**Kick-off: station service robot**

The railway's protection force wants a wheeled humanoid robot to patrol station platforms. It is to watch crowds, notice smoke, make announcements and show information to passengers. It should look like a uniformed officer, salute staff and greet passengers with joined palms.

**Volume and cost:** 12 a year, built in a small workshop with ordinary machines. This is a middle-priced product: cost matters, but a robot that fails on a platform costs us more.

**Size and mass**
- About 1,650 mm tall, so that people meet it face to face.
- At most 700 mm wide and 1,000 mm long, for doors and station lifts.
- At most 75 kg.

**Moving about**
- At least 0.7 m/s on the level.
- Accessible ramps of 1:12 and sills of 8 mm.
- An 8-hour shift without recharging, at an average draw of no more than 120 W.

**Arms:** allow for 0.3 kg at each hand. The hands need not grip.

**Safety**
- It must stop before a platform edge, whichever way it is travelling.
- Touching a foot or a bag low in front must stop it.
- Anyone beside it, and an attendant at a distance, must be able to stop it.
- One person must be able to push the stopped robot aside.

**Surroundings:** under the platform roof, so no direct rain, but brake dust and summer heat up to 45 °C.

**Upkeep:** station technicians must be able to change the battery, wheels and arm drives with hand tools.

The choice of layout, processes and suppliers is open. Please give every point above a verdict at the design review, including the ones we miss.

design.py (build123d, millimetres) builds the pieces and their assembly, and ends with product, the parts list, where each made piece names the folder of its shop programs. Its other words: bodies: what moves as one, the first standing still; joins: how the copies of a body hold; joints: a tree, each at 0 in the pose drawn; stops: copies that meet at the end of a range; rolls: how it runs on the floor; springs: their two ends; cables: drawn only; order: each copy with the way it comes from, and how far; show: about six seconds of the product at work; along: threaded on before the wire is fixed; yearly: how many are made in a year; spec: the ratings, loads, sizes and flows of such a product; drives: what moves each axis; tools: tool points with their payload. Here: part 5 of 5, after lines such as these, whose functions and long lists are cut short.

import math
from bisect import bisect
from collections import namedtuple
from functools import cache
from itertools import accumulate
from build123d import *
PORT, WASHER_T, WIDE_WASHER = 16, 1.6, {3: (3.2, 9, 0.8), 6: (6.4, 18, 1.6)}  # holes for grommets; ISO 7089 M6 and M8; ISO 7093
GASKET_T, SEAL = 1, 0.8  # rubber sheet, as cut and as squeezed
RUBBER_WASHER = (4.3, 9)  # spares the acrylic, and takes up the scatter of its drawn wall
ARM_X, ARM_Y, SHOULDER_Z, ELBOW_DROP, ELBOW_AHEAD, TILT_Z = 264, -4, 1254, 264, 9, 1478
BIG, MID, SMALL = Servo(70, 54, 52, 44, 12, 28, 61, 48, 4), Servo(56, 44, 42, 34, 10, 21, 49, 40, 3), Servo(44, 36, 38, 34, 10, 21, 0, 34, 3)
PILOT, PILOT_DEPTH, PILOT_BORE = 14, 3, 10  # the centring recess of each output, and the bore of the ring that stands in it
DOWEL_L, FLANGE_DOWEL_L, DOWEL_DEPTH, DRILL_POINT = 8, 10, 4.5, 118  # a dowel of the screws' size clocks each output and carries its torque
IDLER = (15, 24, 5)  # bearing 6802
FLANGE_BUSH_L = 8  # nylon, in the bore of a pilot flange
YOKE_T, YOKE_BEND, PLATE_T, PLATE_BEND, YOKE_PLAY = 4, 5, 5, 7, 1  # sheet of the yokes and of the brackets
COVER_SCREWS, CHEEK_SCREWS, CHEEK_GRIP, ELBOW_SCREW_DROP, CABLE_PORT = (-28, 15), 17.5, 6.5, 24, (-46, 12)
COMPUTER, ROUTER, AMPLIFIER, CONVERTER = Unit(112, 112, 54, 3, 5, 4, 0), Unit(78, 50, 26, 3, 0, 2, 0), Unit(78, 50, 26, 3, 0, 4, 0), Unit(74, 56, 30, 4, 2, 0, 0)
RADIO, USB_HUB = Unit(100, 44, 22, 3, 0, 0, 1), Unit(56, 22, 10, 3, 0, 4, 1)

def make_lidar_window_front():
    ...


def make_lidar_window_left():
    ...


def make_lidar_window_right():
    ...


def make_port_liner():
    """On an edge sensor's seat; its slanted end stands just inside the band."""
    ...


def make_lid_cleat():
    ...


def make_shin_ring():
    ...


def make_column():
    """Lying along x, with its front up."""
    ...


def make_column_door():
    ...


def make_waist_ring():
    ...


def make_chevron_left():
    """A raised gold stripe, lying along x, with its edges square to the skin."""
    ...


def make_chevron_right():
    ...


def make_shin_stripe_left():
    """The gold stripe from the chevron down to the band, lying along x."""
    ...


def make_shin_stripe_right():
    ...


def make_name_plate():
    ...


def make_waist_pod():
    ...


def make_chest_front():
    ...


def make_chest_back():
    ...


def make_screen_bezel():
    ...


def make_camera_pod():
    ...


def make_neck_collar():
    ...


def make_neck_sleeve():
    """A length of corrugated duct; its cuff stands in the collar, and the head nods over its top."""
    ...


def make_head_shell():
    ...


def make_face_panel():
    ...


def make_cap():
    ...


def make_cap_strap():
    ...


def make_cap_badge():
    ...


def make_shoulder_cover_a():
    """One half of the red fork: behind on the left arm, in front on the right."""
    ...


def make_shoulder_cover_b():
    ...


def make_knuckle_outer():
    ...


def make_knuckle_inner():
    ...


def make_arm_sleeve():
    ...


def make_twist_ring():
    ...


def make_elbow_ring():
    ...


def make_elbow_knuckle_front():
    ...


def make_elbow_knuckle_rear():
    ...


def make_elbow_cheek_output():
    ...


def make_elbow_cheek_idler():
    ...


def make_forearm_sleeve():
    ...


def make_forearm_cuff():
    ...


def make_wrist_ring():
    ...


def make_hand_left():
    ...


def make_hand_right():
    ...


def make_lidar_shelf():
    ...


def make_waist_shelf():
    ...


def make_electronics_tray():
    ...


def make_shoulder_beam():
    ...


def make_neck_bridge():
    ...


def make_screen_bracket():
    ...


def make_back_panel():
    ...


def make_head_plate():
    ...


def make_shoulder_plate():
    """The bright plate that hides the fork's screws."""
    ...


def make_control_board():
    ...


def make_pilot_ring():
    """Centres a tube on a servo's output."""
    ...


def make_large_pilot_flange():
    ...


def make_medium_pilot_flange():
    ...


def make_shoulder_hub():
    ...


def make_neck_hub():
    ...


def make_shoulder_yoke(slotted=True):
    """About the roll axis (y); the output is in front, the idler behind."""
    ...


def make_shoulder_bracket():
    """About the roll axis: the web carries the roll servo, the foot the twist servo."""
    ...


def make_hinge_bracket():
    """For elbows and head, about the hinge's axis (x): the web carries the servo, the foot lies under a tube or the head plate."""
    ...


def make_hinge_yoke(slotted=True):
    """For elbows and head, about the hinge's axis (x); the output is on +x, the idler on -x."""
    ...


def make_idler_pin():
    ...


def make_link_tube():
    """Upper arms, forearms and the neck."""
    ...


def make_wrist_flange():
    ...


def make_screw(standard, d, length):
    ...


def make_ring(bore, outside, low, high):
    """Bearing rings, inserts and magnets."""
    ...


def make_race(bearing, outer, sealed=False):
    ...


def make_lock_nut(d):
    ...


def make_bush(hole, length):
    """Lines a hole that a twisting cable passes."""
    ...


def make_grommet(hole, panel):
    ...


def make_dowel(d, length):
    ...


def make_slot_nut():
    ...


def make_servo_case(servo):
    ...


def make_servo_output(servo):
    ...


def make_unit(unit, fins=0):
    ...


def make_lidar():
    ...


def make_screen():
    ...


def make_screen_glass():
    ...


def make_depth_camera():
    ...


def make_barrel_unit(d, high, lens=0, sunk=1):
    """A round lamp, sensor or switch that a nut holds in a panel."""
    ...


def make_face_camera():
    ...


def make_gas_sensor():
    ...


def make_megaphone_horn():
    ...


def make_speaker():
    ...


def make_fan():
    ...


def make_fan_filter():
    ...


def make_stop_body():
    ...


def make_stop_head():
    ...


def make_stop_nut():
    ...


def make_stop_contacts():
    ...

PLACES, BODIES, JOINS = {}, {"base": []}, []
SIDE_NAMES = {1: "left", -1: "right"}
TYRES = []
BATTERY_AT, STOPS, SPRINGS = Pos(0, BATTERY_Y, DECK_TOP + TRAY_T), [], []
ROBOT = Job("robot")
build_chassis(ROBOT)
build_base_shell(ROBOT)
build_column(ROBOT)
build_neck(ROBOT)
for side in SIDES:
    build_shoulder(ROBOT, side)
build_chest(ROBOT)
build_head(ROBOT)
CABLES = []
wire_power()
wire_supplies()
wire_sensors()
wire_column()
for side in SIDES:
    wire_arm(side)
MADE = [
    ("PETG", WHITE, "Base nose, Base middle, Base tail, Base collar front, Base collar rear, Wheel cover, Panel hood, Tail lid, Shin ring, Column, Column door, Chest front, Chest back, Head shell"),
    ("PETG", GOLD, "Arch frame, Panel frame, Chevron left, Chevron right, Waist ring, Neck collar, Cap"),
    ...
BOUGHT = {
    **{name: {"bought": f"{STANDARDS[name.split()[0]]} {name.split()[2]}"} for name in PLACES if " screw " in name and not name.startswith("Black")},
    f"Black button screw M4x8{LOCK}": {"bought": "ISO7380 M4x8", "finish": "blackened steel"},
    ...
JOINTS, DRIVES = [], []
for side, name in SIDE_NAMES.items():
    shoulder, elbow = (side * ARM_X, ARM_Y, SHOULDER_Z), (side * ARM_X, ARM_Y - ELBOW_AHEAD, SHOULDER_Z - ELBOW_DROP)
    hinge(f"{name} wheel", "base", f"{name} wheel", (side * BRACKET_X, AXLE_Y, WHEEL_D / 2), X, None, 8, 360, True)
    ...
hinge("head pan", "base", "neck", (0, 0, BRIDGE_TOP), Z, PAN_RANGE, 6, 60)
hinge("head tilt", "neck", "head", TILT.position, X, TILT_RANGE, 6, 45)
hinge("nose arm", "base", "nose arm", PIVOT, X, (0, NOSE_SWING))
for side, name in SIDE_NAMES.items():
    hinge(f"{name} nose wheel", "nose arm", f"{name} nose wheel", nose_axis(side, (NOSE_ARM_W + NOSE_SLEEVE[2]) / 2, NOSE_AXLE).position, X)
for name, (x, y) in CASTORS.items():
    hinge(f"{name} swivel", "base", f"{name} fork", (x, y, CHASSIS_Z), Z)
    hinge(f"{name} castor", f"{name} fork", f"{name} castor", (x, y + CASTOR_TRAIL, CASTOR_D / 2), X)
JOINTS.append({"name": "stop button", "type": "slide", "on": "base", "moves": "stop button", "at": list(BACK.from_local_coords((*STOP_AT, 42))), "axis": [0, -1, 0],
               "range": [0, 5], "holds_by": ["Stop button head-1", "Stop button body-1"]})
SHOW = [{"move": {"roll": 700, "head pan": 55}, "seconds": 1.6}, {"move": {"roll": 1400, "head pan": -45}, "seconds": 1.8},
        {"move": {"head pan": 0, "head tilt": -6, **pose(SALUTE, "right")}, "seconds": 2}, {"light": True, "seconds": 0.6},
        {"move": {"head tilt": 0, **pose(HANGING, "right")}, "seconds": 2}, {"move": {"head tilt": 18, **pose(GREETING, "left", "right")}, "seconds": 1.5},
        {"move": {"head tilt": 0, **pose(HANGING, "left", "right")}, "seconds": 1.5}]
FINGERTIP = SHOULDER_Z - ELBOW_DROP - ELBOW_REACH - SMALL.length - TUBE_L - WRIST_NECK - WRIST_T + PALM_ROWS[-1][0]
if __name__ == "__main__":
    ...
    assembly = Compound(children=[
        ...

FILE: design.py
        PLACES["Megaphone horn"][0] * make_megaphone_horn(),  # Megaphone horn-1
        *[p * make_ring(6.4, 12, 0, WASHER_T) for p in PLACES["Washer M6"]],  # Washer M6
        PLACES["Lock nut M6"][0] * make_lock_nut(6),  # Lock nut M6-1
        *[p * make_lid_cleat() for p in PLACES["Lid cleat"]],  # Lid cleat
        *[p * make_slot_nut() for p in PLACES["Slot nut"]],  # Slot nut
        PLACES["Lidar shelf"][0] * make_lidar_shelf(),  # Lidar shelf-1
        *[p * make_barrel_unit(20, 5, lens=12) for p in PLACES["Edge sensor"]],  # Edge sensor
        *[p * make_port_liner() for p in PLACES["Port liner"]],  # Port liner
        PLACES["Electronics tray"][0] * make_electronics_tray(),  # Electronics tray-1
        *[p * make_waist_shelf() for p in PLACES["Waist shelf"]],  # Waist shelf
        PLACES["Lidar"][0] * make_lidar(),  # Lidar-1
        PLACES["Computer"][0] * make_unit(COMPUTER, fins=13),  # Computer-1
        PLACES["Radio stop receiver"][0] * make_unit(RADIO),  # Radio stop receiver-1
        PLACES["Router"][0] * make_unit(ROUTER),  # Router-1
        PLACES["Amplifier"][0] * make_unit(AMPLIFIER),  # Amplifier-1
        PLACES["Control board"][0] * make_control_board(),  # Control board-1
        PLACES["Lidar window front"][0] * make_lidar_window_front(),  # Lidar window front-1
        PLACES["Lidar window left"][0] * make_lidar_window_left(),  # Lidar window left-1
        PLACES["Lidar window right"][0] * make_lidar_window_right(),  # Lidar window right-1
        *[p * make_ring(*RUBBER_WASHER, 0, GASKET_T) for p in PLACES["Rubber washer M4"]],  # Rubber washer M4
        PLACES["Column"][0] * make_column(),  # Column-1
        PLACES["Shin ring"][0] * make_shin_ring(),  # Shin ring-1
        PLACES["Waist ring"][0] * make_waist_ring(),  # Waist ring-1
        PLACES["Chevron left"][0] * make_chevron_left(),  # Chevron left-1
        PLACES["Chevron right"][0] * make_chevron_right(),  # Chevron right-1
        PLACES["Shin stripe left"][0] * make_shin_stripe_left(),  # Shin stripe left-1
        PLACES["Shin stripe right"][0] * make_shin_stripe_right(),  # Shin stripe right-1
        PLACES["Gas sensor"][0] * make_gas_sensor(),  # Gas sensor-1
        *[p * make_ring(*WIDE_WASHER[3][:2], 0, WIDE_WASHER[3][2]) for p in PLACES["Washer M3"]],  # Washer M3
        PLACES["Column door"][0] * make_column_door(),  # Column door-1
        PLACES["Shoulder beam"][0] * make_shoulder_beam(),  # Shoulder beam-1
        *[p * make_grommet(PORT, PLATE_T) for p in PLACES["Grommet"]],  # Grommet
        PLACES["Neck bridge"][0] * make_neck_bridge(),  # Neck bridge-1
        *[p * make_servo_case(MID) for p in PLACES["Medium servo case"]],  # Medium servo case
        *[p * make_servo_output(MID) for p in PLACES["Medium servo output"]],  # Medium servo output
        PLACES["Neck hub"][0] * make_neck_hub(),  # Neck hub-1
        *[p * make_link_tube() for p in PLACES["Link tube"]],  # Link tube
        *[p * make_hinge_yoke() for p in PLACES["Hinge yoke"]],  # Hinge yoke
        *[p * make_servo_case(BIG) for p in PLACES["Large servo case"]],  # Large servo case
        *[p * make_servo_output(BIG) for p in PLACES["Large servo output"]],  # Large servo output
        *[p * make_shoulder_hub() for p in PLACES["Shoulder hub"]],  # Shoulder hub
        *[p * make_shoulder_yoke() for p in PLACES["Shoulder yoke"]],  # Shoulder yoke
        *[p * make_bush(CABLE_PORT[1], YOKE_T) for p in PLACES["Yoke bush"]],  # Yoke bush
        *[p * make_bush(PILOT_BORE, FLANGE_BUSH_L) for p in PLACES["Flange bush"]],  # Flange bush
        *[p * make_shoulder_bracket() for p in PLACES["Shoulder bracket"]],  # Shoulder bracket
        *[p * make_dowel(3, DOWEL_L) for p in PLACES["Dowel 3x8"]],  # Dowel 3x8
        *[p * make_dowel(4, DOWEL_L) for p in PLACES["Dowel 4x8"]],  # Dowel 4x8
        *[p * make_dowel(3, FLANGE_DOWEL_L) for p in PLACES["Dowel 3x10"]],  # Dowel 3x10
        *[p * make_dowel(4, FLANGE_DOWEL_L) for p in PLACES["Dowel 4x10"]],  # Dowel 4x10
        *[p * make_race(IDLER, outer=True, sealed=True) for p in PLACES["Idler bearing outer ring"]],  # Idler bearing outer ring
        *[p * make_race(IDLER, outer=False) for p in PLACES["Idler bearing inner ring"]],  # Idler bearing inner ring
        *[p * make_knuckle_outer() for p in PLACES["Knuckle outer"]],  # Knuckle outer
        *[p * make_knuckle_inner() for p in PLACES["Knuckle inner"]],  # Knuckle inner
        *[p * make_arm_sleeve() for p in PLACES["Arm sleeve"]],  # Arm sleeve
        *[p * make_twist_ring() for p in PLACES["Twist ring"]],  # Twist ring
        *[p * make_elbow_ring() for p in PLACES["Elbow ring"]],  # Elbow ring
        *[p * make_hinge_bracket() for p in PLACES["Hinge bracket"]],  # Hinge bracket
        *[p * make_elbow_knuckle_front() for p in PLACES["Elbow knuckle front"]],  # Elbow knuckle front
        *[p * make_elbow_knuckle_rear() for p in PLACES["Elbow knuckle rear"]],  # Elbow knuckle rear
        *[p * make_servo_case(SMALL) for p in PLACES["Small servo case"]],  # Small servo case
        *[p * make_servo_output(SMALL) for p in PLACES["Small servo output"]],  # Small servo output
        *[p * make_idler_pin() for p in PLACES["Idler pin"]],  # Idler pin
        *[p * make_pilot_ring() for p in PLACES["Pilot ring"]],  # Pilot ring
        *[p * make_large_pilot_flange() for p in PLACES["Large pilot flange"]],  # Large pilot flange
        *[p * make_medium_pilot_flange() for p in PLACES["Medium pilot flange"]],  # Medium pilot flange
        *[p * make_elbow_cheek_output() for p in PLACES["Elbow cheek output"]],  # Elbow cheek output
        *[p * make_elbow_cheek_idler() for p in PLACES["Elbow cheek idler"]],  # Elbow cheek idler
        *[p * make_forearm_sleeve() for p in PLACES["Forearm sleeve"]],  # Forearm sleeve
        *[p * make_forearm_cuff() for p in PLACES["Forearm cuff"]],  # Forearm cuff
        *[p * make_wrist_ring() for p in PLACES["Wrist ring"]],  # Wrist ring
        *[p * make_wrist_flange() for p in PLACES["Wrist flange"]],  # Wrist flange
        PLACES["Hand left"][0] * make_hand_left(),  # Hand left-1
        *[p * make_shoulder_cover_a() for p in PLACES["Shoulder cover A"]],  # Shoulder cover A
        *[p * make_shoulder_plate() for p in PLACES["Shoulder plate"]],  # Shoulder plate
        *[p * make_shoulder_cover_b() for p in PLACES["Shoulder cover B"]],  # Shoulder cover B
        PLACES["Hand right"][0] * make_hand_right(),  # Hand right-1
        PLACES["Chest front"][0] * make_chest_front(),  # Chest front-1
        PLACES["Screen"][0] * make_screen(),  # Screen-1
        PLACES["Screen glass"][0] * make_screen_glass(),  # Screen glass-1
        PLACES["Screen bracket"][0] * make_screen_bracket(),  # Screen bracket-1
        PLACES["Screen bezel"][0] * make_screen_bezel(),  # Screen bezel-1
        PLACES["Camera pod"][0] * make_camera_pod(),  # Camera pod-1
        PLACES["Depth camera"][0] * make_depth_camera(),  # Depth camera-1
        PLACES["Name plate"][0] * make_name_plate(),  # Name plate-1
        PLACES["Waist pod"][0] * make_waist_pod(),  # Waist pod-1
        PLACES["Chest back"][0] * make_chest_back(),  # Chest back-1
        PLACES["Back panel"][0] * make_back_panel(),  # Back panel-1
        PLACES["Stop button body"][0] * make_stop_body(),  # Stop button body-1
        PLACES["Stop button head"][0] * make_stop_head(),  # Stop button head-1
        PLACES["Stop button nut"][0] * make_stop_nut(),  # Stop button nut-1
        PLACES["Stop button contacts"][0] * make_stop_contacts(),  # Stop button contacts-1
        PLACES["Speaker"][0] * make_speaker(),  # Speaker-1
        PLACES["Fan"][0] * make_fan(),  # Fan-1
        PLACES["Fan filter"][0] * make_fan_filter(),  # Fan filter-1
        PLACES["Head plate"][0] * make_head_plate(),  # Head plate-1
        PLACES["USB hub"][0] * make_unit(USB_HUB),  # USB hub-1
        PLACES["Neck collar"][0] * make_neck_collar(),  # Neck collar-1
        PLACES["Neck sleeve"][0] * make_neck_sleeve(),  # Neck sleeve-1
        PLACES["Head shell"][0] * make_head_shell(),  # Head shell-1
        PLACES["Face panel"][0] * make_face_panel(),  # Face panel-1
        *[p * make_barrel_unit(32, 20, lens=24, sunk=1) for p in PLACES["Eye lamp"]],  # Eye lamp
        PLACES["Face camera"][0] * make_face_camera(),  # Face camera-1
        PLACES["Thermal camera"][0] * make_barrel_unit(20, 5, lens=10, sunk=2),  # Thermal camera-1
        PLACES["Cap"][0] * make_cap(),  # Cap-1
        PLACES["Cap strap"][0] * make_cap_strap(),  # Cap strap-1
        PLACES["Cap badge"][0] * make_cap_badge(),  # Cap badge-1
        *[p * make_screw("ISO7380", 3, 5) for p in PLACES["Button screw M3x5 with thread lock"]],  # Button screw M3x5 with thread lock
        *[p * make_screw("ISO7380", 3, 6) for p in PLACES["Button screw M3x6 with thread lock"]],  # Button screw M3x6 with thread lock
        *[p * make_screw("ISO7380", 3, 10) for p in PLACES["Button screw M3x10 with thread lock"]],  # Button screw M3x10 with thread lock
        *[p * make_screw("ISO7380", 3, 12) for p in PLACES["Button screw M3x12 with thread lock"]],  # Button screw M3x12 with thread lock
        *[p * make_screw("ISO7380", 4, 8) for p in PLACES["Button screw M4x8 with thread lock"]],  # Button screw M4x8 with thread lock
        *[p * make_screw("ISO7380", 4, 8) for p in PLACES["Black button screw M4x8 with thread lock"]],  # Black button screw M4x8 with thread lock
        *[p * make_screw("ISO7380", 4, 10) for p in PLACES["Button screw M4x10 with thread lock"]],  # Button screw M4x10 with thread lock
        *[p * make_screw("ISO7380", 6, 12) for p in PLACES["Button screw M6x12 with thread lock"]],  # Button screw M6x12 with thread lock
        *[p * make_screw("ISO7380", 6, 16) for p in PLACES["Button screw M6x16 with thread lock"]],  # Button screw M6x16 with thread lock
        *[p * make_screw("ISO7380", 6, 25) for p in PLACES["Button screw M6x25 with thread lock"]],  # Button screw M6x25 with thread lock
        *[p * make_screw("ISO4762", 3, 6) for p in PLACES["Cap screw M3x6 with thread lock"]],  # Cap screw M3x6 with thread lock
        *[p * make_screw("ISO4762", 3, 10) for p in PLACES["Cap screw M3x10 with thread lock"]],  # Cap screw M3x10 with thread lock
        *[p * make_screw("ISO4762", 3, 12) for p in PLACES["Cap screw M3x12 with thread lock"]],  # Cap screw M3x12 with thread lock
        *[p * make_screw("ISO4762", 3, 16) for p in PLACES["Cap screw M3x16 with thread lock"]],  # Cap screw M3x16 with thread lock
        *[p * make_screw("ISO4762", 3, 50) for p in PLACES["Cap screw M3x50 with thread lock"]],  # Cap screw M3x50 with thread lock
        *[p * make_screw("ISO4762", 4, 8) for p in PLACES["Cap screw M4x8 with thread lock"]],  # Cap screw M4x8 with thread lock
        *[p * make_screw("ISO4762", 4, 10) for p in PLACES["Cap screw M4x10 with thread lock"]],  # Cap screw M4x10 with thread lock
        *[p * make_screw("ISO4762", 4, 12) for p in PLACES["Cap screw M4x12 with thread lock"]],  # Cap screw M4x12 with thread lock
        *[p * make_screw("ISO4762", 4, 16) for p in PLACES["Cap screw M4x16 with thread lock"]],  # Cap screw M4x16 with thread lock
        *[p * make_screw("ISO4762", 4, 55) for p in PLACES["Cap screw M4x55 with thread lock"]],  # Cap screw M4x55 with thread lock
        *[p * make_screw("ISO4762", 5, 8) for p in PLACES["Cap screw M5x8 with thread lock"]],  # Cap screw M5x8 with thread lock
        *[p * make_screw("ISO4762", 5, 12) for p in PLACES["Cap screw M5x12 with thread lock"]],  # Cap screw M5x12 with thread lock
        *[p * make_screw("ISO4762", 5, 16) for p in PLACES["Cap screw M5x16 with thread lock"]],  # Cap screw M5x16 with thread lock
        *[p * make_screw("ISO4762", 6, 10) for p in PLACES["Cap screw M6x10 with thread lock"]],  # Cap screw M6x10 with thread lock
        *[p * make_screw("ISO4762", 6, 12) for p in PLACES["Cap screw M6x12 with thread lock"]],  # Cap screw M6x12 with thread lock
        *[p * make_screw("ISO4762", 6, 20) for p in PLACES["Cap screw M6x20 with thread lock"]],  # Cap screw M6x20 with thread lock
        PLACES["Cap screw M6x50 with thread lock"][0] * make_screw("ISO4762", 6, 50),  # Cap screw M6x50 with thread lock-1
        *[p * make_screw("ISO4762", 8, 20) for p in PLACES["Cap screw M8x20 with thread lock"]],  # Cap screw M8x20 with thread lock
        *[p * make_screw("ISO4762", 8, 25) for p in PLACES["Cap screw M8x25 with thread lock"]],  # Cap screw M8x25 with thread lock
        *[p * make_screw("ISO4762", 8, 30) for p in PLACES["Cap screw M8x30 with thread lock"]],  # Cap screw M8x30 with thread lock
        PLACES["Cap screw M8x40 with thread lock"][0] * make_screw("ISO4762", 8, 40),  # Cap screw M8x40 with thread lock-1
        *[p * make_screw("ISO4762", 8, 60) for p in PLACES["Cap screw M8x60 with thread lock"]],  # Cap screw M8x60 with thread lock
        *[p * make_screw("ISO10642", 3, 12) for p in PLACES["Countersunk screw M3x12 with thread lock"]],  # Countersunk screw M3x12 with thread lock
        *[p * make_screw("ISO10642", 3, 20) for p in PLACES["Countersunk screw M3x20 with thread lock"]],  # Countersunk screw M3x20 with thread lock
        *[p * make_screw("ISO10642", 4, 12) for p in PLACES["Countersunk screw M4x12 with thread lock"]],  # Countersunk screw M4x12 with thread lock
        *[p * make_screw("TAPPING", 2.9, 9.5) for p in PLACES["Tapping screw 2.9x9.5"]],  # Tapping screw 2.9x9.5
        *[p * make_screw("TAPPING", 2.9, 16) for p in PLACES["Tapping screw 2.9x16"]],  # Tapping screw 2.9x16
        *[p * make_screw("TAPPING", 4.2, 16) for p in PLACES["Tapping screw 4.2x16"]],  # Tapping screw 4.2x16
    ])

product = {
    "name": "Wheeled humanoid for platform patrol",
    "yearly": 12,
    "pieces": {**{name: {"folder": name.lower().replace(" ", "_"), "material": material, "finish": finish} for material, finish, names in MADE for name in names.split(", ")}, **BOUGHT},
    "bodies": BODIES,
    "joins": JOINS,
    "joints": JOINTS,
    "stops": STOPS,
    "springs": SPRINGS,
    "drives": DRIVES,
    "tools": [{"on": f"Hand {name}-1", "at": [side * ARM_X, ARM_Y, FINGERTIP], "payload_kg": 0.3} for side, name in SIDE_NAMES.items()],  # a margin: the hands don't grip
    "rolls": {"along": [0, -1, 0], "wheels": TYRES},
    "cables": CABLES,
    "order": ROBOT.steps,
    "show": SHOW,
    "spec": {"size": [None, None, 1650], "grams": 65000,
             "volts": 25.6, "watts": 120, "run_hours": 8},
}
